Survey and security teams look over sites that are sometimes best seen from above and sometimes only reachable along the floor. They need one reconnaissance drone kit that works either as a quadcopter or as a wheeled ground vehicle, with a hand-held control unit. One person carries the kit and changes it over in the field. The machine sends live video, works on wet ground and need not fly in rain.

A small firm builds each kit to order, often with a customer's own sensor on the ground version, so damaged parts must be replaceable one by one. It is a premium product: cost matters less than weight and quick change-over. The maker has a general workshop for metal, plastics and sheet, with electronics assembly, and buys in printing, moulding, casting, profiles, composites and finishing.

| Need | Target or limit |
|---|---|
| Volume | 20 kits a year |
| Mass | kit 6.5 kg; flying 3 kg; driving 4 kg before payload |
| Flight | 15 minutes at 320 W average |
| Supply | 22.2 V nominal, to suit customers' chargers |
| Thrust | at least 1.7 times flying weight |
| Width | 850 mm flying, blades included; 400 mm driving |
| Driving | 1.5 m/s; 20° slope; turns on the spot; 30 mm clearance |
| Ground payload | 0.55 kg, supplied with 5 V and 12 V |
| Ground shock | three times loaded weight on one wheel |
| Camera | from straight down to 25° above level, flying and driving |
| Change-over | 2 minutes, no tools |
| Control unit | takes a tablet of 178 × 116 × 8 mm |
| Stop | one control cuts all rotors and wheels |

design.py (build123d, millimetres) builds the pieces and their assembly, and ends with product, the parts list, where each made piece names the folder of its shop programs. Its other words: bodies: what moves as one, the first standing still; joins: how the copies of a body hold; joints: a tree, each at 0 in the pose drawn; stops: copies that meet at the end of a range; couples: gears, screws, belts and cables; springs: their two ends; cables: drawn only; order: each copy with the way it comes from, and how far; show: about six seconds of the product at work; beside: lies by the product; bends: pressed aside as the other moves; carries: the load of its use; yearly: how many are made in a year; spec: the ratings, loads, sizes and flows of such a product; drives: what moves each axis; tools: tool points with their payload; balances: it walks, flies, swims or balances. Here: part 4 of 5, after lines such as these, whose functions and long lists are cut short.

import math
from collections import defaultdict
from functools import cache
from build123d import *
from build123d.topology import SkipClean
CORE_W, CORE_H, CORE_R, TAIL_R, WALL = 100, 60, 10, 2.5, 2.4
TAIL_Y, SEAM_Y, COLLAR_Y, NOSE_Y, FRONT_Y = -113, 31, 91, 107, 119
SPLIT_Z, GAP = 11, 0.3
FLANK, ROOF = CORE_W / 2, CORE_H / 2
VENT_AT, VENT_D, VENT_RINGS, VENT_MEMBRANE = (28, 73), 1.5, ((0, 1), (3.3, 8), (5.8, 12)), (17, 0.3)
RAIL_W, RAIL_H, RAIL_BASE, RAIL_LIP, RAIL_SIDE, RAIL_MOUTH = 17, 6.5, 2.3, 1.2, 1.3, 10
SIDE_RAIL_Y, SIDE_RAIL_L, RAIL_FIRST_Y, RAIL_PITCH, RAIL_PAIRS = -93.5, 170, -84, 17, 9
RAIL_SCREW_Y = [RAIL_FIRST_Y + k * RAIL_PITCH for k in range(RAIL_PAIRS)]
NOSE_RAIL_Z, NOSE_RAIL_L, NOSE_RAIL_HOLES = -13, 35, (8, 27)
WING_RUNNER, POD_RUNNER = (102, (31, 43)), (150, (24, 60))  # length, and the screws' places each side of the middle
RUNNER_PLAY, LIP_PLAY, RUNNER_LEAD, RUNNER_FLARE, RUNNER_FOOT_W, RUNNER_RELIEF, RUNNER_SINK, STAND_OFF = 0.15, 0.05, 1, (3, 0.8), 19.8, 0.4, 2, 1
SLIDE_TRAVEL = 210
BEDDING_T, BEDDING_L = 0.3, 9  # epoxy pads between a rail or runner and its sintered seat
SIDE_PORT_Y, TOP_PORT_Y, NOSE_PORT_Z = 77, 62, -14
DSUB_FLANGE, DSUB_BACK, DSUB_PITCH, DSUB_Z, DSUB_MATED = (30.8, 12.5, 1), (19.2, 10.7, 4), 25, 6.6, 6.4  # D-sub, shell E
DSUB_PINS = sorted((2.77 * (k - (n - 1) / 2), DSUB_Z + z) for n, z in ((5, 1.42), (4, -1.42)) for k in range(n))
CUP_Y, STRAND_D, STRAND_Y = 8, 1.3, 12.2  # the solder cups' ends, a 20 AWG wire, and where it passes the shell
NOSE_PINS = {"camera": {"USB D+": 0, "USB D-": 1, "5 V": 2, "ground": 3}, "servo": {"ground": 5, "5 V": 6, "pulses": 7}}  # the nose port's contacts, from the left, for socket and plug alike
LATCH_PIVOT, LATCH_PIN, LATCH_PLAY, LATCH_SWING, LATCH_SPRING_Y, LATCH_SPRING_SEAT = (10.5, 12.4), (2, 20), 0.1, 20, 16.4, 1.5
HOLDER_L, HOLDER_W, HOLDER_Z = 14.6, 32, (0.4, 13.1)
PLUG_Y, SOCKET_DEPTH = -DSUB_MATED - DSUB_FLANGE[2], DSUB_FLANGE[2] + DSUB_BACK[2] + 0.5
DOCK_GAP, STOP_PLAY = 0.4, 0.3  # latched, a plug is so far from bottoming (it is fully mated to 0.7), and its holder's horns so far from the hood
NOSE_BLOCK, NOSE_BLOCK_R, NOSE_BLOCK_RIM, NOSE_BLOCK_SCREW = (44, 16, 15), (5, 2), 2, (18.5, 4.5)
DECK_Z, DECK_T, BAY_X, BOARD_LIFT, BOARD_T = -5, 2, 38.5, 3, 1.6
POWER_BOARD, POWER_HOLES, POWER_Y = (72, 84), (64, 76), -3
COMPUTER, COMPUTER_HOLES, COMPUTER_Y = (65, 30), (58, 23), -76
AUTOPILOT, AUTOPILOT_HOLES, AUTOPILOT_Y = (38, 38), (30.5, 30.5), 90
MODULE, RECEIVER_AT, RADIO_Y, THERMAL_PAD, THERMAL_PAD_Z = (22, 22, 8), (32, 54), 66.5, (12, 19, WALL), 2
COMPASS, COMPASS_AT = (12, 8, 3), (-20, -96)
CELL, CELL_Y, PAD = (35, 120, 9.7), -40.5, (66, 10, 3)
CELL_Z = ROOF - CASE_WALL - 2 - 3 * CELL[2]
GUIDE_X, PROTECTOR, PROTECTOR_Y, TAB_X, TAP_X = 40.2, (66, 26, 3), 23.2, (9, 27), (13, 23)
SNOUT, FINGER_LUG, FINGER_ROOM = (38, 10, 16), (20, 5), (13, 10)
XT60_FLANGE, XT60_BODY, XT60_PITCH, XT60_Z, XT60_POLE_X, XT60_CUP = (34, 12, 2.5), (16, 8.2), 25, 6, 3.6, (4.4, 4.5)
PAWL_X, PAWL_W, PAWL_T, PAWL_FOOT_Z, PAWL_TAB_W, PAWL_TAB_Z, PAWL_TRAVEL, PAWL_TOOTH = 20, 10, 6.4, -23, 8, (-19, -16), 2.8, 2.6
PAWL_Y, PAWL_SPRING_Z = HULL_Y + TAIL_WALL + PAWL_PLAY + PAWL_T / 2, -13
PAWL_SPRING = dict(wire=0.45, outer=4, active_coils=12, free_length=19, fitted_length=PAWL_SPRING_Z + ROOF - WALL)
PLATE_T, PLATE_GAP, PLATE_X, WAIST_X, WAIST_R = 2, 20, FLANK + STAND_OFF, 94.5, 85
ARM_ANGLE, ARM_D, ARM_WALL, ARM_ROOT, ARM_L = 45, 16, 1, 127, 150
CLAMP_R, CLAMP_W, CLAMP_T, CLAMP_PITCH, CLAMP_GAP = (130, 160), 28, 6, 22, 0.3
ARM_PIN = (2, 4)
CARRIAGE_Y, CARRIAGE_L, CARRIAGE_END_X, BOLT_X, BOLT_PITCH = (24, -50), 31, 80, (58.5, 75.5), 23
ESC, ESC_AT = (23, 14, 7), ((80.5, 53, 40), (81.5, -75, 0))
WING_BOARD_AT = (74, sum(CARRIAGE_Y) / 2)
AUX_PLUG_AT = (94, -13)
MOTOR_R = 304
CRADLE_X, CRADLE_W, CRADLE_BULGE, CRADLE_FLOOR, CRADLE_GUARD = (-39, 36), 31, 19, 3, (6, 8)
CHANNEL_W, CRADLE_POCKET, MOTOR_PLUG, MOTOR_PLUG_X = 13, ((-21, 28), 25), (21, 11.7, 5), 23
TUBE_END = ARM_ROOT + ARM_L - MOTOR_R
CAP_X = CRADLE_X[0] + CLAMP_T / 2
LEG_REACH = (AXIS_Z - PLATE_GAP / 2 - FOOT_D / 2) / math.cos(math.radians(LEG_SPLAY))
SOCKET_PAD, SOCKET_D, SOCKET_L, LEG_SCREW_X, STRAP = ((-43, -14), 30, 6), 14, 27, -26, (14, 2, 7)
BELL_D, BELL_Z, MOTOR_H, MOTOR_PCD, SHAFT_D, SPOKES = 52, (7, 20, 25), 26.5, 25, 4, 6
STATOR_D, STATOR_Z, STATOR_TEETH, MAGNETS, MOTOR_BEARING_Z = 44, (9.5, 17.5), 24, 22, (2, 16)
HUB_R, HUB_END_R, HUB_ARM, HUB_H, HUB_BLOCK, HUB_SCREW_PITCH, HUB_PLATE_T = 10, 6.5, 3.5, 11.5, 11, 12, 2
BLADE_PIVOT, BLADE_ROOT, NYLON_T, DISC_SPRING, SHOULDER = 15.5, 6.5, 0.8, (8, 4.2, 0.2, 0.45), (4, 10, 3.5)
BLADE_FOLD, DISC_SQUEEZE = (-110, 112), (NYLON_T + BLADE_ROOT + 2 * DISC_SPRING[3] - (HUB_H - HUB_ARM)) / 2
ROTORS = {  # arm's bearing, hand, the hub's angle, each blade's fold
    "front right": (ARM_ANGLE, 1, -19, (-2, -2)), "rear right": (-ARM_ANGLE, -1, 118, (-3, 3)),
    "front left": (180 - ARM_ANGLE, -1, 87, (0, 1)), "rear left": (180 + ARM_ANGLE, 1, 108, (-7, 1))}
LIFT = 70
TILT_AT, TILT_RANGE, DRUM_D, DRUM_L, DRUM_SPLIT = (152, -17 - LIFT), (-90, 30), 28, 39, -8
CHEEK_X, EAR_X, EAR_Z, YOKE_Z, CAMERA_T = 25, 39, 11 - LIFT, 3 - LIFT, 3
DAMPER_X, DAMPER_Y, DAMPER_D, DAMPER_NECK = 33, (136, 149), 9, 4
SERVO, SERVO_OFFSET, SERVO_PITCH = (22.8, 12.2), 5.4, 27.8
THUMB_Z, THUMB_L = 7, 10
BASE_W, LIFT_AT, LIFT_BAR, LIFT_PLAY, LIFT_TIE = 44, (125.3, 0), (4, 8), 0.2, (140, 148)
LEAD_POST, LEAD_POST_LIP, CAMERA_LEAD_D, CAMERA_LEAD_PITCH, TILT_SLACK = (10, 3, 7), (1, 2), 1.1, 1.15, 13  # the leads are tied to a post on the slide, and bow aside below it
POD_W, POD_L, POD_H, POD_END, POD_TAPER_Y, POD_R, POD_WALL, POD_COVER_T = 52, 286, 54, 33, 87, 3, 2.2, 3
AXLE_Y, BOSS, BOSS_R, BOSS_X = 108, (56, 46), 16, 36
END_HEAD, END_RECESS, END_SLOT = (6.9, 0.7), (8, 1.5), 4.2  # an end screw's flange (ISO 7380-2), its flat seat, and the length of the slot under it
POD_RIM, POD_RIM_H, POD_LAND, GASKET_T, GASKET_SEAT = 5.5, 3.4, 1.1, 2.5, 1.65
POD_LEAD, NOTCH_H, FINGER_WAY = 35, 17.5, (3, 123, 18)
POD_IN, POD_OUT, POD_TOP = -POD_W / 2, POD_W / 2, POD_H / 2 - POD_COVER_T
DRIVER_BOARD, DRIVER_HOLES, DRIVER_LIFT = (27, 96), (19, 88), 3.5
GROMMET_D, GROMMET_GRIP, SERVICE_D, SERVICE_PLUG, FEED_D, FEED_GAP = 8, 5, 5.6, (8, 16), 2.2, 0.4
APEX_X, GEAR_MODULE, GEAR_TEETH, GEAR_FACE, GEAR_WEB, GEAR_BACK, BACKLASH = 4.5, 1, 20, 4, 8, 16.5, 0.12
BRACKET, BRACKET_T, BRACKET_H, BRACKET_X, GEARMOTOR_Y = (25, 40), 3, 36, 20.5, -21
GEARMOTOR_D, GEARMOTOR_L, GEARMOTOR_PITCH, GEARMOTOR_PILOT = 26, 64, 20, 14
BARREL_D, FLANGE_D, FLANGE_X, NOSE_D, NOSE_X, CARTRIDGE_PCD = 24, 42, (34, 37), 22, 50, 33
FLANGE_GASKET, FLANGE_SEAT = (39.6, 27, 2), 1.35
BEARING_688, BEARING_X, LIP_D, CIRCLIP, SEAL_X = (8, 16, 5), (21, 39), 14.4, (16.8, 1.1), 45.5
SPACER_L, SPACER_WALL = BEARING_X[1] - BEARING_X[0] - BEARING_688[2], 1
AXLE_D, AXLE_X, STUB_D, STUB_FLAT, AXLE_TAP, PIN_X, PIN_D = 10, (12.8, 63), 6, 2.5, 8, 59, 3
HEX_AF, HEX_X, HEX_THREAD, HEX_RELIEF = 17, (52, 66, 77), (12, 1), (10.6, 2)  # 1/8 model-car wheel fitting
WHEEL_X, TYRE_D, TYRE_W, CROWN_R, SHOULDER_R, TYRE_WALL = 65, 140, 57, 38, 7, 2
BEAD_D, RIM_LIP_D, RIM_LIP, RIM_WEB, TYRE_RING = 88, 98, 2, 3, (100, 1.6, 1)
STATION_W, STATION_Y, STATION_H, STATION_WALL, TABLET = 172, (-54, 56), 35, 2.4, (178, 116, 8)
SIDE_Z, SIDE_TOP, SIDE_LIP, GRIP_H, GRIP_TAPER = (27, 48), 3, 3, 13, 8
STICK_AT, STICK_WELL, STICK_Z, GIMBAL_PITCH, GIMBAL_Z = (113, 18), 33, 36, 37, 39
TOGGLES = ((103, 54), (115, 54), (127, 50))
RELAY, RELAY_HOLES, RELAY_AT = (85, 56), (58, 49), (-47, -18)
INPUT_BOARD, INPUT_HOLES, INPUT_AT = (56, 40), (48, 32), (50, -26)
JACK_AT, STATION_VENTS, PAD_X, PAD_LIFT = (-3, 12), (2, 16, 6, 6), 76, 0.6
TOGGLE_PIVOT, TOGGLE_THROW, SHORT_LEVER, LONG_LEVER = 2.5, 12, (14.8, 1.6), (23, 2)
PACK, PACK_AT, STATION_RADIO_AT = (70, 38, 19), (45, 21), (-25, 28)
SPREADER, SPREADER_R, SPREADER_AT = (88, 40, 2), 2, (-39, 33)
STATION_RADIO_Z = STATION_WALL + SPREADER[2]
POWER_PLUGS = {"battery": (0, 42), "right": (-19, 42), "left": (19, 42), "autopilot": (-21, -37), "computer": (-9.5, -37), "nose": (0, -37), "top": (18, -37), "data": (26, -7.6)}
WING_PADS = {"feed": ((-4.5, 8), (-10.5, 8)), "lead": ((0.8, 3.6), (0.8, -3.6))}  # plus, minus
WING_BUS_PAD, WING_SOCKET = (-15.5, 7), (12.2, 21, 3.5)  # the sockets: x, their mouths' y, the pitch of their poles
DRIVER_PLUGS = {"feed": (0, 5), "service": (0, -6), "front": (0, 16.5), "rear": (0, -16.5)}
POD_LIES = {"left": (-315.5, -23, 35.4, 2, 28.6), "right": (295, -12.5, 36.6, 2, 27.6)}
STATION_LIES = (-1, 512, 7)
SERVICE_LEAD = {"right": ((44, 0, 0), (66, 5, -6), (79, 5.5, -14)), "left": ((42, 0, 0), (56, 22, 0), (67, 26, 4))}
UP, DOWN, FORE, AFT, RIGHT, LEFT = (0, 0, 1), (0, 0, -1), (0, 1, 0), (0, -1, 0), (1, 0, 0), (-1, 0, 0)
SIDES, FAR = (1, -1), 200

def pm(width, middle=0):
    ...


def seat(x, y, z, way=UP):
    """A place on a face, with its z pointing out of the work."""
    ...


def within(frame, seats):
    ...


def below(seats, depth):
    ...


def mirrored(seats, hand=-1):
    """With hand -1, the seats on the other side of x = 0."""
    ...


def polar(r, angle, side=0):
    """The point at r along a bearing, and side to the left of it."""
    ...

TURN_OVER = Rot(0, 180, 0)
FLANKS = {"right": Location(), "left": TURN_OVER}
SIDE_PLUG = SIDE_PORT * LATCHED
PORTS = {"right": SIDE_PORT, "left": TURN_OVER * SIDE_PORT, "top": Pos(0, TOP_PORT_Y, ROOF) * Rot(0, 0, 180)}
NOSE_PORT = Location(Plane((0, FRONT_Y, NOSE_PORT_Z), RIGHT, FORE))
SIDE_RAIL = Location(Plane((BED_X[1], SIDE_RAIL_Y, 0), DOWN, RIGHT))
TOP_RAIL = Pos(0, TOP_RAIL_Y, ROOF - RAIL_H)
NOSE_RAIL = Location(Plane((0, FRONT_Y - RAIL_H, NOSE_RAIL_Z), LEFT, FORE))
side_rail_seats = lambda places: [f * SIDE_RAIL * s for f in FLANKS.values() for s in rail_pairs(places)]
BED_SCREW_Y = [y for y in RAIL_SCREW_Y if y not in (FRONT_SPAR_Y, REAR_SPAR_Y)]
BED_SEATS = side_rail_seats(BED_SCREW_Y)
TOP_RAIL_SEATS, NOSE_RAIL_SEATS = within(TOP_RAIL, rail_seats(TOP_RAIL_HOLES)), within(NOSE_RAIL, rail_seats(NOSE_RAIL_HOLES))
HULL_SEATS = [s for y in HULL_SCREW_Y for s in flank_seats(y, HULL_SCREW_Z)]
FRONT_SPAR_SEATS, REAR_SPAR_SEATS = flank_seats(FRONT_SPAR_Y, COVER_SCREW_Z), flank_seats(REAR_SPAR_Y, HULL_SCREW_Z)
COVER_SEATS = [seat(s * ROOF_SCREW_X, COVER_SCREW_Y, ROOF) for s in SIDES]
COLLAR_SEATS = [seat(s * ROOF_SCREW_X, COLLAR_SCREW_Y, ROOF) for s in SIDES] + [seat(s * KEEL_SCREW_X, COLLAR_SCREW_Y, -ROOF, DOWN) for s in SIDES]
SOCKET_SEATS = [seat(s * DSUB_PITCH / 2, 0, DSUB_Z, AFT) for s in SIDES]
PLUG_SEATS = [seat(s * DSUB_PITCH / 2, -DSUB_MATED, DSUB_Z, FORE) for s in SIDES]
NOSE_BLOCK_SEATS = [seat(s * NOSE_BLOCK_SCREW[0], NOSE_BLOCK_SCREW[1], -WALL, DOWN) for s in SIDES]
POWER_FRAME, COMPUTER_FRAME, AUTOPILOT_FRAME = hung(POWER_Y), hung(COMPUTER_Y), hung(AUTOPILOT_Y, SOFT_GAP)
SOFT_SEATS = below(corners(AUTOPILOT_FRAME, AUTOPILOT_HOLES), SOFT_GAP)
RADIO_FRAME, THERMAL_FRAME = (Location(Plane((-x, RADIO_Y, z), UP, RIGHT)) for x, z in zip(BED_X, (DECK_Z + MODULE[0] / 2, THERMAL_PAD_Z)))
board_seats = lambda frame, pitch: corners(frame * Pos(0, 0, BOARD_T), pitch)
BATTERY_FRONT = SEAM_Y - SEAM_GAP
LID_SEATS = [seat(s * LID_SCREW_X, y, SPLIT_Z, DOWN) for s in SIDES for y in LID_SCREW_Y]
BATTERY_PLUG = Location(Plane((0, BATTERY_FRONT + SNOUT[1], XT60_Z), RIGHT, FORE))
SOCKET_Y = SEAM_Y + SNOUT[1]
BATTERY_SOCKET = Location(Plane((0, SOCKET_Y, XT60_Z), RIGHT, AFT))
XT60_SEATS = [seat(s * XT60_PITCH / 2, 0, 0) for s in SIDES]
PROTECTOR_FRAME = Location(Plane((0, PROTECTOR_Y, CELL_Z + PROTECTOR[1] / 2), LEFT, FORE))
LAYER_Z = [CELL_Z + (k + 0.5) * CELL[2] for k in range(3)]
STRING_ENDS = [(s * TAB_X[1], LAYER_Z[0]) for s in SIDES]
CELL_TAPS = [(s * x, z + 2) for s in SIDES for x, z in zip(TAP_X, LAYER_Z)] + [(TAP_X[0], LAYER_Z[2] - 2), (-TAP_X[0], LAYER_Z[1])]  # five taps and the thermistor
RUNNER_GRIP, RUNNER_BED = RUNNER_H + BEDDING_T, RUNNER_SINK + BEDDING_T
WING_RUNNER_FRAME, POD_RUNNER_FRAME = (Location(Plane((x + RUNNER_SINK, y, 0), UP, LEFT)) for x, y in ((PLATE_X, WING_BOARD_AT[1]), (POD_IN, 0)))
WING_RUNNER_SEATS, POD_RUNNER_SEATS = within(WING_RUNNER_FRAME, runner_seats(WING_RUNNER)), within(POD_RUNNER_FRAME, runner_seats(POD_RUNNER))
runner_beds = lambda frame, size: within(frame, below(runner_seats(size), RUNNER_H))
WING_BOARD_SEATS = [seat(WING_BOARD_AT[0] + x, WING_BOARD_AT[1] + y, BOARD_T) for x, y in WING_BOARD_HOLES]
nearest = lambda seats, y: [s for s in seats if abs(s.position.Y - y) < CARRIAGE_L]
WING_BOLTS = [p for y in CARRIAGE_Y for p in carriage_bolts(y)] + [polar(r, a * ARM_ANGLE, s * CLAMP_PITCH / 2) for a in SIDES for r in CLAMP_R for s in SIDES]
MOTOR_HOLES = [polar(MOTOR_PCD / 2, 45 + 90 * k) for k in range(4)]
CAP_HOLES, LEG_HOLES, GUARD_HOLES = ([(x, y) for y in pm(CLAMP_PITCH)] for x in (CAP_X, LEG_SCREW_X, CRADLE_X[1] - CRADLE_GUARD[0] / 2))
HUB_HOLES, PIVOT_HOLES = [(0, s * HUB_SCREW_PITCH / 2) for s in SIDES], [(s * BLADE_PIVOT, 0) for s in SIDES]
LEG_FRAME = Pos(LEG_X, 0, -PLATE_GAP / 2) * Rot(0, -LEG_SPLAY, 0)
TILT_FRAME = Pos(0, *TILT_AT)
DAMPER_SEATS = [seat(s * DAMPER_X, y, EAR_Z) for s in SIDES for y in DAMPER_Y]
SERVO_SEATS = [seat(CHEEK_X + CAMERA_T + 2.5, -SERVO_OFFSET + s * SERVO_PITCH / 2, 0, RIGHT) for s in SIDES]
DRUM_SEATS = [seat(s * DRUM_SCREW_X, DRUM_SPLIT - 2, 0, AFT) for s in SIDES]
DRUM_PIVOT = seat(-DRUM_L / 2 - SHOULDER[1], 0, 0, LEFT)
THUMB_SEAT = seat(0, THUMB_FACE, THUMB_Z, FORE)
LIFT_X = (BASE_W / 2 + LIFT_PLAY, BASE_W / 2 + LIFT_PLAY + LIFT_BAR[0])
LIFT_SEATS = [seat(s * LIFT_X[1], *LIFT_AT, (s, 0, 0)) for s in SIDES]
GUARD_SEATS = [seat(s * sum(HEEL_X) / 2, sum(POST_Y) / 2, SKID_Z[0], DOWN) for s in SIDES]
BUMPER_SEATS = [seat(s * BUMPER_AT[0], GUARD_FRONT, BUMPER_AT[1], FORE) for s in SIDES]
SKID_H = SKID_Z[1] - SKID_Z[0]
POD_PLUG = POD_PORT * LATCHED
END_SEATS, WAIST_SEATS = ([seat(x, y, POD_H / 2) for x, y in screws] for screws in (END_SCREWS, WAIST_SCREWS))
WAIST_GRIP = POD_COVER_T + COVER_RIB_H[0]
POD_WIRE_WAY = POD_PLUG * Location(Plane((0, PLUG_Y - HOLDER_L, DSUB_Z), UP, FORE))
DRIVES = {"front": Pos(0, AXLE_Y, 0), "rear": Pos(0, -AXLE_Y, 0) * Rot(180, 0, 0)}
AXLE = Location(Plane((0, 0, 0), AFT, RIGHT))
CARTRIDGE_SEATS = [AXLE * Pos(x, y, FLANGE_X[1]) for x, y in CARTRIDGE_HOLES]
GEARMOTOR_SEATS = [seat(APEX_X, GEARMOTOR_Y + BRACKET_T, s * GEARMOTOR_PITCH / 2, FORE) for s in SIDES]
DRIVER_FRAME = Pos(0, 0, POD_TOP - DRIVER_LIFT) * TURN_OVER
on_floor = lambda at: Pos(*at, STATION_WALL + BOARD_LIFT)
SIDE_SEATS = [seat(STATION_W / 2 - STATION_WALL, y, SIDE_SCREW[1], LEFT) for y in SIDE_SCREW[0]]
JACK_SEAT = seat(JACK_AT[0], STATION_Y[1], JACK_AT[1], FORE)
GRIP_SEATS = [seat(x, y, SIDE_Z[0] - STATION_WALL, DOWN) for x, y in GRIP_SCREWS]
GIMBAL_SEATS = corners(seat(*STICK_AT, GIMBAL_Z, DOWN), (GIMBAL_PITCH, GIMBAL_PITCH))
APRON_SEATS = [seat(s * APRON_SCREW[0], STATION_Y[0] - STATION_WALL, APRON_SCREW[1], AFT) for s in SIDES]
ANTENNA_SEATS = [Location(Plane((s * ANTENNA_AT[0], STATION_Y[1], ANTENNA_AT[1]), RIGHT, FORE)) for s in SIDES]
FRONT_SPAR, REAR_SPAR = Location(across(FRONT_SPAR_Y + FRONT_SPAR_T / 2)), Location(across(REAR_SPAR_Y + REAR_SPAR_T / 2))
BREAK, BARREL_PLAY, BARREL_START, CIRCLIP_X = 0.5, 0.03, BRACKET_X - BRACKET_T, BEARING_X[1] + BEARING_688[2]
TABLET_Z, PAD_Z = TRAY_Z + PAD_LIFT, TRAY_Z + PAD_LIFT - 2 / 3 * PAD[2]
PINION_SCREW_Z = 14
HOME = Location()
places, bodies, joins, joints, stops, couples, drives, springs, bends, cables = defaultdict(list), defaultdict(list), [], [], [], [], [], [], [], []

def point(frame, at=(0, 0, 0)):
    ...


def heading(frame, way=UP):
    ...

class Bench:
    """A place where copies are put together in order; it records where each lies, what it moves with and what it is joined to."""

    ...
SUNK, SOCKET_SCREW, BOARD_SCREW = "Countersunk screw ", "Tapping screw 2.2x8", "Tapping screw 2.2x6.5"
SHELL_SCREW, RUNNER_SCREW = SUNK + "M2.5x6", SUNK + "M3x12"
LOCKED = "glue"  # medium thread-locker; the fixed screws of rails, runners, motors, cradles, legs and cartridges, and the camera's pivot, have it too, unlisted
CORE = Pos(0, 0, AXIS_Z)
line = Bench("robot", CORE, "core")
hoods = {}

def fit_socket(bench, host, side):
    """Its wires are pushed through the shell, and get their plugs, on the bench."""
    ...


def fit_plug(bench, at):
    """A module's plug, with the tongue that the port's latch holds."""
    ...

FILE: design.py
def build_core():
    carcass = line.put("Carcass")
    line.inserts(carcass, 2.5, HULL_SEATS + COVER_SEATS + COLLAR_SEATS, WALL)
    line.inserts(carcass, 2, BED_SEATS, RAIL_BASE + BEDDING_T)
    line.inserts(carcass, 2.5, TOP_RAIL_SEATS, RAIL_BASE)
    line.inserts(carcass, 2.5, NOSE_RAIL_SEATS, RAIL_BASE + WALL)
    line.inserts(carcass, 2.5, within(BATTERY_SOCKET, XT60_SEATS), XT60_FLANGE[2])
    line.put("Battery socket", BATTERY_SOCKET, travel=160)
    line.each(SHELL_SCREW, within(BATTERY_SOCKET, XT60_SEATS), travel=160)
    line.put("Front spar", FRONT_SPAR, FORE)
    line.put("Rear spar", REAR_SPAR, AFT)
    line.each("Rail bedding", [flank * SIDE_RAIL * Pos(0, y - SIDE_RAIL_Y) for flank in FLANKS.values() for y in BED_SCREW_Y], to=carcass, how="glue")
    rails = [line.put("Side rail", flank * SIDE_RAIL) for flank in FLANKS.values()]
    line.each(SUNK + "M2x6", side_rail_seats(RAIL_SCREW_Y))
    for name, frame, pitch in (("Power board", POWER_FRAME, POWER_HOLES), ("Companion computer", COMPUTER_FRAME, COMPUTER_HOLES)):
        line.put(name, frame)
        line.each(BOARD_SCREW, board_seats(frame, pitch))
    mounts = line.each("Soft mount", SOFT_SEATS, to=carcass, how="snap")
    pilot = line.put("Autopilot", AUTOPILOT_FRAME)
    joins.extend([mount, pilot, "snap"] for mount in mounts)
    line.put("Compass", Pos(*COMPASS_AT, DECK_Z - DECK_T) * TURN_OVER, to=carcass, how="glue")
    line.put("Satellite receiver", Pos(*RECEIVER_AT, SPLIT_Z), to=carcass, how="glue")
    pad = line.put("Thermal pad", THERMAL_FRAME, travel=14, to=rails[1], how="glue")
    joins.append([line.put("Radio", RADIO_FRAME, RIGHT, to=carcass, how="glue"), pad, "glue"])

    cover = line.aside("front cover")
    host = cover.put("Front cover")
    cover.each("Vent membrane", [seat(s * VENT_AT[0], VENT_AT[1], ROOF - WALL, DOWN) for s in SIDES], to=host, how="glue")
    fit_socket(cover, host, "top")
    line.take(cover)
    line.each(SHELL_SCREW, COVER_SEATS + FRONT_SPAR_SEATS)

    collar = line.aside("collar")
    host = collar.put("Collar")
    for side in FLANKS:
        fit_socket(collar, host, side)
    line.take(collar, FORE)
    line.each(SHELL_SCREW, COLLAR_SEATS)

    nose = line.aside("nose")
    nose.put("Nose cap")
    nose.put("Nose block", NOSE_PORT)
    nose.each("Tapping screw 2.2x8", within(NOSE_PORT, NOSE_BLOCK_SEATS))
    nose.put("Port socket", NOSE_PORT, AFT)
    nose.each(SOCKET_SCREW, within(NOSE_PORT, SOCKET_SEATS), travel=60)
    line.take(nose, FORE)
    line.put("Nose rail", NOSE_RAIL, FORE)
    line.each(SUNK + "M2.5x8", NOSE_RAIL_SEATS)
    line.put("Top rail", TOP_RAIL, FORE)
    line.each(SHELL_SCREW, TOP_RAIL_SEATS)

    # Every lead is now plugged in from below, and the hull closes the belly
    belly = line.aside("hull")
    hull = belly.put("Hull")
    catch = belly.aside("pawl", Pos(PAWL_X, PAWL_Y, 0))
    pawl = catch.put("Pawl", body="battery pawl")
    catch.spring(catch.put("Pawl spring", Pos(0, 0, WALL - ROOF), DOWN), "battery pawl", PAWL_SPRING)
    belly.take(catch, path=[[0, 30, 0], [0, 0, 40]])
    line.take(belly, DOWN)
    line.each(SHELL_SCREW, HULL_SEATS + REAR_SPAR_SEATS)
    catch.joint("battery pawl", "slide", "battery pawl", (0, 0, PAWL_SPRING_Z), DOWN, range=[0, PAWL_TRAVEL])
    stops.extend({"joint": "battery pawl", "at": at, "between": [pawl, hull]} for at in (0, PAWL_TRAVEL))


def build_battery():
    """All is soldered on the open bench: the cells' links, the plug's leads to the dead board, and last the cells' leads on the board's face. Cells, board and plug are then lowered into the tray together."""
    pack = line.aside("battery", body="battery")
    tray = pack.put("Battery tray")
    pack.inserts(tray, 2.5, within(BATTERY_PLUG, XT60_SEATS), XT60_FLANGE[2])
    stacks = []
    for side, s in zip(FLANKS, SIDES):
        stack, under = pack.aside(f"{side} cells"), tray
        for layer in range(3):
            under = stack.put("Cell", Pos(s * (CELL[0] / 2 + 0.3), CELL_Y, CELL_Z + layer * CELL[2]), to=under, how="glue")
        pack.steps.append({"group": stack.label, "steps": stack.steps})
        stacks.append("@" + stack.label)
    plug = pack.place("Battery plug", BATTERY_PLUG)
    pack.step([*stacks, pack.place("Protection board", PROTECTOR_FRAME, to=tray, how="glue"), plug], UP)
    pack.each(SHELL_SCREW, within(BATTERY_PLUG, XT60_SEATS))
    pack.each("Foam pad", [Pos(0, y, CELL_Z + 3 * CELL[2]) for y in pm(CELL[1] - PAD[1] - 2, CELL_Y)], to=under, how="glue")
    lid = pack.aside("battery lid")
    host = lid.put("Battery lid")
    lid.inserts(host, 2.5, LID_SEATS, WALL)
    lid.put("Hood tail", PORTS["top"], to=host, how="glue")
    pack.take(lid)
    pack.each(SHELL_SCREW, LID_SEATS)
    line.take(pack, AFT, 160, aside={"Pawl-1": [0, 0, -PAWL_TRAVEL]})
    line.joint("battery slide", "slide", "battery", (0, CELL_Y, SPLIT_Z), AFT, range=[0, 160], comes_out=True, after={"battery pawl": PAWL_TRAVEL})
    stops.append({"joint": "battery slide", "at": 0, "between": [plug, "Battery socket-1"]})


def pinned_clamp(bench, at):
    clamp = bench.put("Tube clamp", at)
    bench.put("Arm pin", at * Pos(0, 0, PLATE_GAP / 2 - ARM_PIN[1]), to=clamp, how="press")


def build_rotor(wing, corner):
    bearing, hand, angle, folds = ROTORS[corner]
    arm, rotor = Rot(0, 0, bearing) * Pos(MOTOR_R, 0, 0), f"{corner} rotor"
    mount = wing.aside(f"{corner} motor", arm)
    cradle = mount.put("Motor cradle")
    base, spin = Pos(0, 0, -CLAMP_GAP), Rot(0, 0, angle - bearing)
    rings = [(name, body, Pos(0, 0, z)) for z in MOTOR_BEARING_Z for name, body in (("Motor bearing outer ring", None), ("Motor bearing inner ring", rotor))]
    stator, _, bell, *_ = mount.unit([("Motor stator", None, HOME), ("Motor winding", None, HOME), ("Motor bell", rotor, spin), ("Magnet ring", rotor, spin), *rings], base)
    mount.each("Button screw M3x6", [seat(x, y, -CLAMP_GAP - CRADLE_FLOOR, DOWN) for x, y in MOTOR_HOLES])
    wing.take(mount, RIGHT, 90)
    pinned_clamp(wing, arm * Pos(CAP_X, 0, 0))
    wing.each("Button screw M3x18", [arm * seat(x, y, PLATE_GAP / 2) for x, y in CAP_HOLES], travel=70)
    wing.put("Motor plug", arm * seat(MOTOR_PLUG_X, 0, -CLAMP_GAP - CRADLE_FLOOR) * Pos(0, 0, -MOTOR_PLUG[2]), DOWN, to=cradle, how="glue")

    leg = wing.aside(f"{corner} leg", arm)
    socket = leg.put("Leg socket")
    strut = leg.put("Leg", LEG_FRAME * Pos(0, 0, -LEG_REACH), DOWN, to=socket, how="glue")
    leg.put("Foot", LEG_FRAME * Pos(0, 0, -LEG_REACH), DOWN, to=strut, how="glue")
    wing.take(leg, DOWN, 40)
    wing.each("Button screw M3x12", [arm * seat(x, y, -PLATE_GAP / 2 - SOCKET_PAD[2], DOWN) for x, y in LEG_HOLES], travel=140)
    wing.each("Button screw M3x25", [arm * seat(x, y, CRADLE_GUARD[1]) for x, y in GUARD_HOLES], travel=70)
    wing.each("Lock nut M3", [arm * seat(x, y, -PLATE_GAP / 2 - STRAP[1], DOWN) for x, y in GUARD_HOLES])

    top = arm * base * spin * Pos(0, 0, MOTOR_H)
    wing.joint(rotor, "hinge", rotor, (0, 0, 0), UP, spot=arm)
    drives.append({"joint": rotor, "by": [stator, bell], "rated": 0.15, "peak": 0.4, "speed": 39000, "brake": False})
    return corner, top, hand, folds, bell


def build_propeller(corner, top, hand, folds, bell):
    rotor = f"{corner} rotor"
    prop = line.aside(f"{corner} propeller", top, rotor)
    hub = prop.put("Propeller hub")
    for k, fold in enumerate(folds):
        pivot, name = Rot(0, 0, 180 * k) * Pos(BLADE_PIVOT, 0, HUB_ARM), f"{corner} blade {k + 1}"
        prop.put("Nylon washer", pivot)
        leaf = prop.put("Anticlockwise blade" if hand > 0 else "Clockwise blade", pivot * Pos(0, 0, NYLON_T) * Rot(0, 0, fold), body=name)
        washer = prop.put("Disc spring", pivot * Pos(0, 0, NYLON_T + BLADE_ROOT - DISC_SQUEEZE))
        prop.put("Disc spring", pivot * Pos(0, 0, HUB_H - HUB_ARM + DISC_SQUEEZE) * TURN_OVER, DOWN)
        prop.joint(name, "hinge", name, (0, 0, 0), UP, spot=pivot, range=sorted(hand * end - fold for end in BLADE_FOLD), holds_by=[washer, leaf])
    prop.put("Hub plate", Pos(0, 0, HUB_H))
    prop.each("Shoulder screw", [seat(x, y, HUB_H + HUB_PLATE_T) for x, y in PIVOT_HOLES], to=hub, how=LOCKED)
    line.take(prop)
    line.along(rotor, top).each("Button screw M3x18", [seat(x, y, HUB_H + HUB_PLATE_T) for x, y in HUB_HOLES], to=bell, how=LOCKED)

def build_wing(side):
    """Built upside down on the upper plate, whose bolts locate clamps and carriages. The controllers are plugged in before the lower plate goes on, and can be unplugged from the open edge. The runner stays in its gauge until the bolts are tight."""
    s, flank, body = 1 if side == "right" else -1, FLANKS[side], f"{side} wing"
    flat = lambda z: flank * Pos(0, 0, z if s > 0 else -z - PLATE_T)
    wing, low, arms = line.aside(body, body=body), -PLATE_GAP / 2, (f"front {side}", f"rear {side}")
    upper = wing.put("Upper plate", flat(PLATE_GAP / 2))
    for x, y, angle in ESC_AT:
        at = Pos(s * x, y, PLATE_GAP / 2) * Rot(0, 0, angle if s > 0 else 180 - angle)
        esc = wing.put("Speed controller", at, DOWN)
        joins.append([wing.put("Cable tie", at, to=upper, how="tie", in_place="tied"), esc, "tie"])
    wing.each("Button screw M3x30", [seat(s * x, y, PLATE_GAP / 2 + PLATE_T) for x, y in WING_BOLTS])
    for corner in arms:
        along, cap = Rot(0, 0, ROTORS[corner][0]), wing.aside(f"{corner} clamp")
        pinned_clamp(cap, along * Pos(CLAMP_R[1], 0, 0))
        wing.take(cap, DOWN)
        wing.put("Tube clamp", along * Pos(CLAMP_R[0], 0, 0), DOWN)
        wing.put("Arm", along * Pos(ARM_ROOT, 0, 0), DOWN)
        wing.each("Tube clamp", [along * Pos(r, 0, 0) * Rot(180, 0, 0) for r in CLAMP_R])

    # The plug's wires are soldered to the board while all of this lies open on the bench
    spine = wing.aside(f"{body} spine", flank)
    spine.put("Runner", WING_RUNNER_FRAME)
    for name, y in zip(("Front carriage", "Rear carriage"), CARRIAGE_Y):
        end = spine.aside(f"{body} {name.lower()}")
        host = end.put(name)
        end.inserts(host, 3, nearest(WING_RUNNER_SEATS, y), RUNNER_GRIP)
        end.each("Runner bedding", nearest(runner_beds(WING_RUNNER_FRAME, WING_RUNNER), y), to=host, how="glue")
        if y > 0:
            end.inserts(host, 3, within(SIDE_PLUG, PLUG_SEATS), HOLDER_L + DSUB_FLANGE[2])
            holder, buffers = fit_plug(end, SIDE_PLUG)
        spine.take(end, RIGHT)
    spine.each(RUNNER_SCREW, WING_RUNNER_SEATS)
    spine.put("Wing board", Pos(*WING_BOARD_AT))
    spine.each(BOARD_SCREW, WING_BOARD_SEATS)
    wing.take(spine, (0, 0, -s))

    lower = wing.put("Lower plate", flat(low - PLATE_T), (0, 0, -s))
    wing.each("Lock nut M3", [seat(s * x, y, low - PLATE_T, DOWN) for x, y in WING_BOLTS])
    if s > 0:
        wing.put("Lead plug", Pos(*AUX_PLUG_AT, low), RIGHT, to=lower, how="glue")
    rotors = [build_rotor(wing, corner) for corner in arms]
    line.take(wing, AFT, SLIDE_TRAVEL)  # its tongue turns the latch by the tooth's ramp
    for rotor in rotors:
        build_propeller(*rotor)
    line.joint(f"{side} slide", "slide", body, (s * (FLANK - 2), 0, 0), AFT, range=[-STOP_PLAY, SLIDE_TRAVEL], comes_out=True, after={f"{side} latch": LATCH_SWING})
    stops.append({"joint": f"{side} slide", "at": -STOP_PLAY, "between": [holder, hoods[side]]})
    bends.extend([buffer, hoods[side]] for buffer in buffers)


def build_camera():
    """It stays on the nose in the air and on the ground, and leaves the top rail to the payload."""
    unit = line.aside("camera")
    base = unit.put("Camera base")
    unit.inserts(base, 3, [THUMB_SEAT, *below(LIFT_SEATS, LIFT_X[1] - BASE_W / 2)])
    unit.put("Port plug", NOSE_PORT, FORE)
    unit.each(SOCKET_SCREW, within(NOSE_PORT, PLUG_SEATS))
    carrier = unit.aside("camera slide", body="camera slide")
    slide = carrier.put("Camera slide")
    carrier.inserts(slide, 3, GUARD_SEATS, SKID_H)
    yoke = carrier.aside("camera yoke", TILT_FRAME)
    fork = yoke.put("Camera yoke")
    yoke.put("Flanged bush", DRUM_PIVOT * Pos(0, 0, -1.5))
    head = yoke.aside("camera head", body="camera")
    shell = head.put("Camera housing")
    head.inserts(shell, 3, [DRUM_PIVOT], SHOULDER[1])
    head.put("Camera", way=AFT)
    head.put("Camera back", way=AFT)
    head.each(BOARD_SCREW, DRUM_SEATS)
    yoke.take(head, FORE)
    by = yoke.unit([("Servo", None, HOME), ("Servo horn", "camera", HOME)], HOME, RIGHT)
    joins.append([by[1], shell, "glue"])
    yoke.each("Tapping screw 2.2x8", SERVO_SEATS)
    yoke.put("Shoulder screw", DRUM_PIVOT, body="camera")
    joins.extend([damper, fork, "snap"] for damper in carrier.each("Damper", DAMPER_SEATS, DOWN, to=slide, how="snap"))
    carrier.take(yoke, DOWN)
    guard = carrier.aside("camera guard")
    guard.inserts(guard.put("Camera guard"), 3, BUMPER_SEATS)
    guard.each("Bumper", BUMPER_SEATS)
    carrier.take(guard, DOWN)
    carrier.each(SUNK + "M3x12", GUARD_SEATS)
    unit.take(carrier, FORE)
    clamps = unit.each("Thumb screw", LIFT_SEATS)
    unit.put("Lead tie", Pos(0, LIFT_TIE[0], EAR_Z + CAMERA_T + (LEAD_POST[2] - LEAD_POST_LIP[1]) / 2) * Rot(-90, 0, 0), body="camera slide", to=slide, how="tie", in_place="tied")
    unit.joint("camera lift", "slide", "camera slide", (0, *LIFT_AT), UP, range=[0, LIFT], holds_by=[clamps[0], slide])
    stops.extend({"joint": "camera lift", "at": at, "between": [slide, clamps[0]]} for at in (0, LIFT))
    line.take(unit, path=[[0, 0, NOSE_RAIL_L], [0, 90, 0]])  # with its slide down, from the front to the top of the rail, and down it
    line.put("Thumb screw", seat(0, FRONT_Y - RAIL_H + RAIL_BASE + THUMB_L, THUMB_Z, FORE))
    yoke.joint("camera tilt", "hinge", "camera", (0, 0, 0), RIGHT, range=list(TILT_RANGE))
    drives.append({"joint": "camera tilt", "by": by, "rated": 0.07, "peak": 0.2, "speed": 300, "brake": False})


def build_drive(pod, end, side):
    """The end screw clamps the inner rings, the circlip holds the outer ones; the pinion stands against the end of its shaft's flat."""
    wheel, pinion = f"{end} {side} wheel", f"{end} {side} pinion"
    drive = pod.aside(f"{end} {side} drive", DRIVES[end])
    drive.put("Drive bracket")
    face, apex = Location(Plane((APEX_X, GEARMOTOR_Y, 0), UP, FORE)), Location(Plane((APEX_X, 0, 0), UP, AFT))
    by = drive.unit([("Gearmotor", None, HOME), ("Gearmotor shaft", pinion, HOME)], face, DOWN, 90)
    drive.each("Button screw M3x6", GEARMOTOR_SEATS)
    small = drive.put("Motor pinion", apex, DOWN, body=pinion)
    drive.put("Set screw", apex * seat(STUB_FLAT + 4, 0, PINION_SCREW_Z, RIGHT), body=pinion, to=small, how=LOCKED)
    pod.take(drive, path=[heading(drive.frame, (0, -22, 0)), heading(pod.frame, (0, 0, 60))] if end == "front" else [heading(pod.frame, (0, 0, 60))])

    hub, z = pod.aside(f"{end} {side} cartridge", DRIVES[end] * AXLE), lambda x: Pos(0, 0, x)
    housing = hub.put("Bearing housing")
    shaft = hub.aside(f"{end} {side} axle", body=wheel)
    axle = shaft.put("Axle", Rot(0, 0, 180 / GEAR_TEETH))
    shaft.put("Circlip", z(CIRCLIP_X), DOWN, body="core")
    for x in BEARING_X[::-1]:
        shaft.unit([("Axle bearing outer ring", "core", HOME), ("Axle bearing inner ring", wheel, HOME)], z(x), DOWN)
        if x == BEARING_X[1]:
            shaft.put("Inner spacer", z(x - SPACER_L), DOWN)
            shaft.put("Outer spacer", z(x - SPACER_L), DOWN, body="core")
    hub.take(shaft)
    hub.put("Shaft seal", z(SEAL_X), to=housing, how="press")
    large = hub.put("Axle gear", z(APEX_X) * Rot(0, 0, 180 / GEAR_TEETH), DOWN, body=wheel)
    end_face = seat(0, 0, APEX_X + GEAR_WEB, DOWN)
    hub.put("Washer M3", end_face, body=wheel)
    hub.put("Button screw M3x6", end_face * z(0.5), body=wheel, to=axle, how=LOCKED)
    pod.put("Flange gasket", DRIVES[end] * AXLE * z(FLANGE_X[0] - FLANGE_SEAT))
    pod.take(hub)
    pod.each("Button screw M3x20", within(DRIVES[end], CARTRIDGE_SEATS), travel=70)

    hub.joint(wheel, "hinge", wheel, (0, 0, BEARING_X[1]), UP)
    drive.joint(pinion, "hinge", pinion, (0, 0, GEAR_BACK), UP, spot=apex)
    couples.append({"follows": pinion, "drive": wheel, "ratio": -1, "between": [small, large]})
    drives.append({"joint": wheel, "by": by, "rated": 0.5, "peak": 1.35, "speed": 1500, "brake": False})


def fit_wheel(pod, end, side):
    wheel, at = f"{end} {side} wheel", DRIVES[end] * AXLE
    clocked = at * Rot(0, 0, 180 / GEAR_TEETH)
    hexagon_ = pod.put("Wheel hexagon", clocked, body=wheel)
    pod.put("Axle pin", clocked * seat(-8, 0, PIN_X, RIGHT), travel=50, body=wheel, to=hexagon_, how="press")
    pod.unit([(name, wheel, HOME) for name in ("Rim", "Tyre", "Tyre foam")], clocked * Pos(0, 0, WHEEL_X), travel=70)
    pod.put("Wheel nut", clocked * Pos(0, 0, HEX_X[1] + RIM_WEB), body=wheel)


def build_pod(side):
    """It docks where a wing does, on a longer runner and the same plug and tongue."""
    x, y, z, turn, lean = POD_LIES[side]
    pod = Bench(f"{side} pod", Pos(x, y, z) * Rot(0, 0, turn) * Rot(0, -lean if side == "right" else 180 + lean, 0), "core")
    housing = pod.put("Pod housing")
    pod.inserts(housing, 3, below(END_SEATS, POD_COVER_T) + below(WAIST_SEATS, WAIST_GRIP))
    pod.inserts(housing, 3, POD_RUNNER_SEATS, RUNNER_GRIP)
    pod.inserts(housing, 3, within(POD_PLUG, PLUG_SEATS), HOLDER_L + DSUB_FLANGE[2])
    pod.each("Runner bedding", runner_beds(POD_RUNNER_FRAME, POD_RUNNER), to=housing, how="glue")
    pod.put("Pod runner", POD_RUNNER_FRAME)
    pod.each(RUNNER_SCREW, POD_RUNNER_SEATS)
    fit_plug(pod, POD_PLUG)
    pod.put("Grommet", seat(POD_OUT, 0, 0, RIGHT), to=housing, how="snap")
    pod.put("Potting", POD_WIRE_WAY, to=housing, how="glue", in_place="poured")
    *_, before, end = map(Vector, SERVICE_LEAD[side])
    pod.put("Service plug", seat(*end, end - before))
    for end in DRIVES:
        build_drive(pod, end, side)
    pod.put("Pod gasket", Pos(0, 0, POD_TOP - GASKET_SEAT))
    lid = pod.aside(f"{side} pod cover")
    lid.put("Pod cover")
    lid.put("Driver board", DRIVER_FRAME)
    lid.each(BOARD_SCREW, board_seats(DRIVER_FRAME, DRIVER_HOLES))
    pod.take(lid)
    pod.each("Sealing screw M3x8", below(END_SEATS, END_RECESS[1]))
    pod.each("Sealing screw M3x20", WAIST_SEATS)
    for end in DRIVES:
        fit_wheel(pod, end, side)
    line.take(pod, RIGHT, 200)
    return pod


def build_station():
    x, y, turn = STATION_LIES
    desk = Bench("ground station", Pos(x, y, 0) * Rot(0, 0, turn), "core")
    housing = desk.put("Station housing")
    desk.inserts(housing, 3, APRON_SEATS, STATION_WALL)
    spreader = desk.put("Heat spreader", Pos(*SPREADER_AT, STATION_WALL), to=housing, how="glue")
    for name, at, pitch in (("Relay computer", RELAY_AT, RELAY_HOLES), ("Input board", INPUT_AT, INPUT_HOLES)):
        desk.put(name, on_floor(at))
        desk.each(BOARD_SCREW, board_seats(on_floor(at), pitch))
    for at in ANTENNA_SEATS:
        desk.put("Antenna socket", at, path=[heading(desk.frame * at, (0, 0, -14)), [0, 0, 40]])
        desk.put("Antenna nut", at)
    desk.put("Charging socket", JACK_SEAT)
    desk.put("Socket nut", JACK_SEAT * Pos(0, 0, -STATION_WALL) * TURN_OVER, travel=20)
    desk.put("Station pack", Pos(*PACK_AT, STATION_WALL), to=housing, how="glue")
    desk.put("Radio", Pos(*STATION_RADIO_AT, STATION_RADIO_Z), to=spreader, how="glue")
    for side, s in (("right", 1), ("left", -1)):
        half, stick = desk.aside(f"{side} side"), f"{side} stick"
        shell = half.put(f"{side.title()} side")
        half.inserts(shell, 3, mirrored(GRIP_SEATS + SIDE_SEATS, s), STATION_WALL)
        at = Pos(s * STICK_AT[0], STICK_AT[1], STICK_Z)
        pair = half.unit([("Gimbal", None, HOME), ("Stick", stick, HOME)], at, DOWN)
        half.joint(stick, "ball", stick, (0, 0, 0), UP, spot=at, range=[-25, 25], holds_by=pair)  # the gimbal's own springs centre it, and it keeps no other place
        half.each(BOARD_SCREW, mirrored(GIMBAL_SEATS, s))
        toggles = [Pos(s * x, y, SIDE_Z[1]) * Rot(0, 0, 90) for x, y in TOGGLES]
        for k, spot in enumerate(toggles, 1):
            lever = f"{side} switch {k}"
            switch = half.unit([("Toggle switch", None, HOME), ("Toggle lever" if k > 1 else "Long toggle lever", lever, HOME)], spot, DOWN)
            half.joint(lever, "hinge", lever, (0, 0, TOGGLE_PIVOT), FORE, spot=spot, range=list(pm(2 * TOGGLE_THROW)), holds_by=switch)
        half.each("Toggle nut", toggles)
        half.put(f"{side.title()} grip", way=DOWN)
        half.each("Button screw M3x8", mirrored(GRIP_SEATS, s))
        desk.take(half, (s, 0, 0))
        for spot in mirrored(SIDE_SEATS, s):
            desk.put("Button screw M3x8", spot, path=[heading(desk.frame * spot, (0, 0, 12)), [0, 0, 40]])
    tray = desk.aside("tablet")
    tray.each("Foam pad", [Pos(s * PAD_X, 0, PAD_Z) * Rot(0, 0, 90) for s in SIDES], to=tray.put("Tablet tray"), how="glue")
    tray.put("Tablet", Pos(0, 0, TABLET_Z))
    desk.take(tray, AFT, 130)
    desk.each("Thumb screw", APRON_SEATS)
    desk.each("Antenna", ANTENNA_SEATS)
    line.take(desk, FORE, 200)
    return desk


build_core()
build_camera()
for flank in FLANKS:
    build_wing(flank)
build_battery()
pods, station = {side: build_pod(side) for side in FLANKS}, build_station()



RED, BLACK, SIGNAL, BRAID = "#b02018 silicone", "black rubber", "#6c6f73 plastic", "#6b6428 plastic"
POLES = ((1, RED), (-1, BLACK))
BATTERY_POLES = ((1, BLACK), (-1, RED))  # plus lies on the left, as on the power board, which hangs face down
CORES = {"5 V": RED, "ground": BLACK, "USB D+": "green plastic", "USB D-": "white plastic", "pulses": SIGNAL}
FLOOR_RUN, DATA_RUN, MOTOR_LOOP = WALL + 2 - ROOF, WALL + 3.6 - ROOF, {"front right": 0, "rear right": 0, "front left": 0, "rear left": 6}


def route(frame, body, d, *corners, hand=1, end_on=None):
    """A cable's way from corner to corner, each rounded; hand -1 mirrors it."""
    spots = [Vector(point(frame, (hand * x, y, z))) for x, y, z in corners]
    runs = [b - a for a, b in zip(spots, spots[1:])]
    room = [run.length / (1 if k in (0, len(runs) - 1) else 2) for k, run in enumerate(runs)]
    through = [(spots[0], runs[0])]
    for k, spot in enumerate(spots[1:-1]):
        reach = min(5 * d * math.tan(math.radians(runs[k].get_angle(runs[k + 1]) / 2)) + d, room[k], room[k + 1])
        through += [(spot - runs[k].normalized() * reach, runs[k]), (spot + runs[k + 1].normalized() * reach, runs[k + 1])]
    through.append((spots[-1], runs[-1]))
    kept = [pair for pair, following in zip(through, through[1:]) if (pair[0] - following[0]).length > 0.5] + through[-1:]
    through = [[body, [round(c, 2) for c in spot], [round(c, 3) for c in way.normalized()]] for spot, way in kept]
    for last in through[-2:]:
        last[0] = end_on or body
    return through


def lead(frame, body, d, finish, *corners, **more):
    cables.append({"d": d, "finish": finish, "through": route(frame, body, d, *corners, **more)})


def pair(frame, body, d, apart, *corners, gap=0.1, **more):
    """A lead as its two strands: the live cores and the return, side by side along apart."""
    for s, colour in POLES:
        lead(frame, body, d, colour, *[tuple(Vector(corner) + Vector(apart).normalized() * s * (d + gap) / 2) for corner in corners], **more)


def wire_battery():
    """The string's ends, its taps and its thermistor go through the protection board, and the plug hangs on its face by two poles and the data lead."""
    pack, (inner, outer), end = lambda *args, **more: lead(CORE, "battery", *args, **more), TAB_X, CELL_Y + CELL[1] / 2
    links, face, cups = end + 1.55, PROTECTOR_Y + BOARD_T, BATTERY_FRONT + SNOUT[1] - 8 - XT60_CUP[1]
    for (s, colour), (x, z) in zip(BATTERY_POLES, STRING_ENDS):
        pack(3.6, colour, (x, end, z), (x, face, z))
        pack(3.6, colour, (XT60_POLE_X, face, XT60_Z), (XT60_POLE_X, cups, XT60_Z), hand=s)
        for x, low, high in ((inner, *LAYER_Z[:2]), (outer, *LAYER_Z[1:])):
            pack(3, colour, (x, links, low), (x, links, high), hand=s)
    pack(3, RED, (-inner, links, LAYER_Z[2]), (inner, links, LAYER_Z[2]))
    pack(1, SIGNAL, (0, face, XT60_Z), (0, cups, XT60_Z))
    for x, z in CELL_TAPS:
        pack(1, SIGNAL, (x, end, z), (x, face, z))


def data_pin(k):
    """The way up from the floor to a pole of the power board's data plug, counted from its middle toward the core's."""
    x, y = 2 * k - POWER_PLUGS["data"][0], POWER_Y + POWER_PLUGS["data"][1]
    return (x, 24, DATA_RUN), (x, y, DATA_RUN), (x, y, DECK_Z - 12.6)


def wire_port(side):
    """Each pole's lead ends in four wires, one to a cup; the middle cup is the bus, which goes to the power board's data plug."""
    hand, way, splice = 1 if side == "right" else -1, SIDE_PORT_Y + STRAND_Y, BAY_X - 1
    (x0, y0), mouth, lane = POWER_PLUGS["left"], DECK_Z - 10.8, 25 * hand
    for k, (x, z) in enumerate(DSUB_PINS):
        strand = ((x, CUP_Y, z), (x, STRAND_Y, z), (x, STRAND_Y, -WALL - 0.5))
        if x:
            lead(CORE * PORTS[side], "core", STRAND_D, RED if x < 0 else BLACK, *strand, (math.copysign(2.8, x) + 0.4 * (x - math.copysign(3.5, x)), STRAND_Y, splice - FLANK))
        else:
            lead(CORE, "core", 1, SIGNAL, *[point(PORTS[side], at) for at in strand], (lane, way, 0), (lane, way, DATA_RUN), (lane, 40, DATA_RUN), *data_pin(3 if hand > 0 else -2))
    for s, colour in POLES:
        x, z, turn = x0 + XT60_POLE_X * s * hand, 2.8 * s * hand, 27 + 0.6 * s * hand
        lead(CORE, "core", 3, colour, (x, POWER_Y + y0, mouth), (x, POWER_Y + y0 + 18, mouth), (turn, way - 17, z - 2.5), (turn, way, z), (splice, way, z), hand=hand)


def wire_core():
    core, twin = lambda *args, **more: lead(CORE, "core", *args, **more), lambda d, *corners, apart=RIGHT: pair(CORE, "core", d, apart, *corners)
    plug = {name: (-x, POWER_Y + y) for name, (x, y) in POWER_PLUGS.items()}
    mouth, header, pilot, rear = DECK_Z - 10.8, DECK_Z - 12.6, DECK_Z - 11.8, AUTOPILOT_Y - 18.5
    drop = lambda name: ((*plug[name], header), (*plug[name], FLOOR_RUN))
    computer = lambda x: ((x, COMPUTER_Y + 14, -18.5), (x, COMPUTER_Y + 18, -18.5), (x, COMPUTER_Y + 31, FLOOR_RUN))
    cups = SOCKET_Y + 13 + XT60_CUP[1]
    bend = cups + (XT60_Z - mouth) / 2
    for s, colour in BATTERY_POLES:
        core(3.6, colour, *[(XT60_POLE_X, y, z) for y, z in ((cups, XT60_Z), (bend, XT60_Z), (bend, mouth), (plug["battery"][1], mouth))], hand=s)
    core(1, SIGNAL, (0, cups, XT60_Z), (0, bend, XT60_Z), (0, bend, DATA_RUN), (0, 40, DATA_RUN), *data_pin(1))  # the pack's reports
    core(1.4, SIGNAL, *data_pin(-3)[::-1], (-32, 40, DATA_RUN), (-32, 84, DATA_RUN), (-32, 84, pilot), (0.5 - AUTOPILOT[0] / 2, 84, pilot))  # four cores: both buses, the pack's reports and ground
    for side in FLANKS:
        wire_port(side)
    twin(1.6, *drop("autopilot"), (21, 30, FLOOR_RUN), (8, 46, FLOOR_RUN), (8, 56, FLOOR_RUN), (8, 65, pilot), (8, rear, pilot))
    core(1.6, SIGNAL, *computer(-8), (-8, 56, FLOOR_RUN), (-8, 65, pilot), (-8, rear, pilot))
    twin(1.4, *drop("computer"), (plug["computer"][0], COMPUTER_Y + 11.5, FLOOR_RUN), (plug["computer"][0], COMPUTER_Y + 11.5, -20.1))
    top = lambda x, k, under=0: ((x, 58.5 + under, FLOOR_RUN - under), (x, 58.5 + under, 6 + 2 * under), (DSUB_PINS[k][0], TOP_PORT_Y - STRAND_Y, 22), *[(DSUB_PINS[k][0], TOP_PORT_Y - y, ROOF + DSUB_PINS[k][1]) for y in (STRAND_Y, CUP_Y)])
    for pole, (k, x, under, colour) in enumerate(((0, -12.3, 0, RED), (2, -10.9, 0, BLACK), (3, -9.5, STRAND_D, BLACK), (4, -9.5, 0, RED))):  # 5 V, a ground for each supply, 12 V
        start, run = plug["top"][0] + 2.5 * (pole - 1.5), FLOOR_RUN - under
        core(STRAND_D, colour, (start, plug["top"][1], header), (start, plug["top"][1], run), (x, 30, run), *top(x, k, under))
    core(STRAND_D, SIGNAL, *computer(12), (12, 20, -22.6), (12, 48, -22.6), (12, 58.5, -22.6), *top(12, 8)[1:])
    nose = lambda k: [(DSUB_PINS[k][0], y, z) for y, z in ((84, FLOOR_RUN), (103, -24), (108, -24), (116, FLOOR_RUN), (FRONT_Y + DSUB_PINS[k][1], FLOOR_RUN), (FRONT_Y + DSUB_PINS[k][1], NOSE_PORT_Z - CUP_Y))]
    for pins in NOSE_PINS.values():  # power comes from the power board, video and pulses go to the companion computer
        for name, k in pins.items():
            x, y = DSUB_PINS[k][0], plug["nose"][1]
            core(CAMERA_LEAD_D, CORES[name], *(((x, y, header), (x, y, FLOOR_RUN)) if name in ("5 V", "ground") else computer(x)), *nose(k))
    edge = RECEIVER_AT[1] + MODULE[1] / 2
    twin(1.2, (22.5, edge, SPLIT_Z + 2), (23.4, 83.5, SPLIT_Z + 2), (23.4, 83.5, pilot), (AUTOPILOT[0] / 2 - 0.5, 83.5, pilot), apart=(1, 1, 1))
    twin(1.4, (-36, RADIO_Y - MODULE[1] / 2, 0), (-36, 47, 0), (-36, 47, FLOOR_RUN + 1), (-30, 20, FLOOR_RUN), *computer(-23)[::-1])
    twin(1, (*COMPASS_AT, DECK_Z - DECK_T - COMPASS[2]), (*COMPASS_AT, FLOOR_RUN), (-27, -60, FLOOR_RUN - 1.3), (-27, 10, FLOOR_RUN - 1.3), (-22, 50, FLOOR_RUN), (-16, AUTOPILOT_Y, FLOOR_RUN), (-16, AUTOPILOT_Y, pilot - 1))


def wire_camera():
    """With it up, their slack stands in a loop over the post that they are tied to; below the tie is only what the tilt takes."""
    (y, z), cups, between, d = TILT_AT, NOSE_PORT_Z - PLUG_Y + 7, sum(DAMPER_Y) / 2, CAMERA_LEAD_D
    post, top, gap = LIFT_TIE[0] - d / 2, EAR_Z + CAMERA_T + LEAD_POST[2], FRONT_Y + NOSE_BLOCK[2] + 1
    contacts = [k for pins in NOSE_PINS.values() for k in pins.values()]
    for unit, pins in NOSE_PINS.items():
        for n, (name, k) in enumerate(pins.items()):
            (x, row), shift, lane = DSUB_PINS[k], CAMERA_LEAD_PITCH * (n - (len(pins) - 1) / 2), CAMERA_LEAD_PITCH * (contacts.index(k) - (len(contacts) - 1) / 2)
            over = route(CORE, "core", d, (x, FRONT_Y + row, cups - 2), (x, FRONT_Y + row, cups + 1.8), (x, FRONT_Y + DSUB_Z + 6, cups + 1.8))
            tied = (lane, post - 2.5, top + 12), (lane, post, top + 6)
            if unit == "camera":
                bow = TILT_SLACK + 1.6 * shift
                under = route(CORE, "camera slide", d, *tied, (lane, post, EAR_Z - 1), (lane, gap, YOKE_Z), (bow, gap, z + 11), (bow, gap, z - 4), (shift, gap, z - 9), (shift, y + DRUM_SPLIT, z - 2.7), end_on="camera")
            else:
                level, outside = (EAR_Z + YOKE_Z) / 2 + shift, EAR_X + 5 + shift
                under = route(CORE, "camera slide", d, *tied, (lane, post, level), (lane + 12, post, level), (lane + 22, between, level), (outside, between, level), (outside, between, z + SERVO[1] / 2))
            cables.append({"d": d, "finish": CORES[name], "through": over + under})

def wire_wing(side):
    hand, body = 1 if side == "right" else -1, f"{side} wing"
    wing, spine = lambda *args: lead(CORE, body, *args, hand=hand), lambda *args: lead(CORE * FLANKS[side], body, *args)
    (x0, y0), cups, (across_, mouth, pitch) = WING_BOARD_AT, SIDE_PORT_Y - DOCK_GAP - DSUB_MATED - CUP_Y, WING_SOCKET
    on_board = lambda at, z: (x0 + at[0], y0 + at[1], z)
    for (s, colour), feed, tap in zip(POLES, WING_PADS["feed"], WING_PADS["lead"]):
        spine(3, colour, (56.6, cups, 2.8 * s), (56.6, 54, 2.8 * s), (64.6, 42, 2.8 * s), (64.6, 30, 2.8 * s), (x0 + feed[0] - s / 2, 14, 3.2), on_board(feed, BOARD_T + 1.5))
        if hand > 0:
            wing(2.2, colour, on_board(tap, -1.1), (AUX_PLUG_AT[0] - 8, y0 + tap[1], -6))
    spine(1, SIGNAL, (56.6, cups, 0), (56.6, 56, 0), (68, 43, 0), (68, 34, -0.5), (67, 20, -1), (66.5, 9, 0), (66.5, 3, 5.6), (62, -1, 5.6), on_board(WING_BUS_PAD, BOARD_T + 0.5))
    for end, (x, y, angle), facing, along, entry in zip(("front", "rear"), ESC_AT, SIDES, (6, 2), (109, 132)):
        on_controller = lambda u, v, z: (x + polar(u, angle, v)[0], y + polar(u, angle, v)[1], z)
        for k, (d, colour) in enumerate(((2.2, RED), (1, SIGNAL), (2.2, BLACK))):
            lane, z = x0 + across_ + facing * pitch * (1 - k), hand * (BOARD_T + 2.6)
            start = [on_controller(4 + facing * 3 * (1 - k), -facing * v, 5.5) for v in (ESC[1] / 2, ESC[1] / 2 + 4)]
            wing(d, colour, *start, (lane, y0 + facing * (mouth + 15), z), (lane, y0 + facing * mouth, z))
        bearing, turn, _, _ = ROTORS[f"{end} {side}"]
        arm, out, grow, level = Rot(0, 0, bearing) * Pos(MOTOR_R, 0, 0), -turn, MOTOR_LOOP[f"{end} {side}"], -CLAMP_GAP - CRADLE_FLOOR - MOTOR_PLUG[2] / 2
        near, far = pm(MOTOR_PLUG[0], MOTOR_PLUG_X)
        for k in (-1, 0, 1):
            u, v, z = on_controller(along + 2.6 * k, facing * ESC[1] / 2, 4.6)
            lane, wide = 2.3 * k * out, 1.5 - 2.3 * k + grow * (1 - 0.2 * k)
            lead(CORE * arm, body, 2.2, BLACK, point(arm.inverse(), (hand * u, v, z)), (entry - MOTOR_R, lane, 0), (TUBE_END - 20, lane, -3), (TUBE_END + 6, lane, level), (near, lane, level))
            lead(CORE * arm, body, 2.2, BLACK, (far, lane, level), (44 + wide, lane, level), (44 + wide, out * (22 + wide), 0), (24, out * (23 + wide), 2), (polar(16, 48 - 9 * k)[0], out * polar(16, 48 - 9 * k)[1], 2))


def wire_pod(side):
    """Each lead hangs in a loop, so that the cover can be lifted and its board unplugged."""
    frame, face, low, sheath = pods[side].frame, POD_TOP - DRIVER_LIFT - BOARD_T, -19, POD_OUT - POD_WALL - GROMMET_GRIP
    pod, x, feed = lambda *args: lead(frame, "core", *args), POD_IN - STAND_OFF + DSUB_Z, (2, DRIVER_PLUGS["feed"][1])
    pair(frame, "core", FEED_D, RIGHT, (x, SIDE_PORT_Y + POD_LEAD - DOCK_GAP - DSUB_MATED - CUP_Y, 0), (x, 75.5, 0), (-11, 66, -12), (-11, 34, low), (*feed, low), (*feed, face - 11), gap=FEED_GAP)
    for end, s in zip(DRIVES, SIDES):
        y, tail = DRIVER_PLUGS[end][1], s * (AXLE_Y + GEARMOTOR_Y - GEARMOTOR_L + 2.2)
        to_motor = lambda way, at, z: ((1 + 17 * way, at, z), (1 + 17 * way, at, -4), (APEX_X + 7 * way, at, 0))
        for pole, colour in POLES:
            pin, lane = s * (4 + pole), -1.5 * s * pole
            pod(2, colour, (pin, y, face - 6), (pin, y + lane, low), *to_motor(s, tail + lane, low))
        pod(1.8, SIGNAL, (-2 * s, y, face - 6), (-2 * s, y, low + 3.5), *to_motor(-s, tail, low + 3.5))
    pod(2, SIGNAL, (*DRIVER_PLUGS["service"], face - 7), (*DRIVER_PLUGS["service"], low), (11, 0, low), (11, 0, 0), (sheath, 0, 0))
    pod(SERVICE_D, BRAID, (sheath, 0, 0), *SERVICE_LEAD[side])
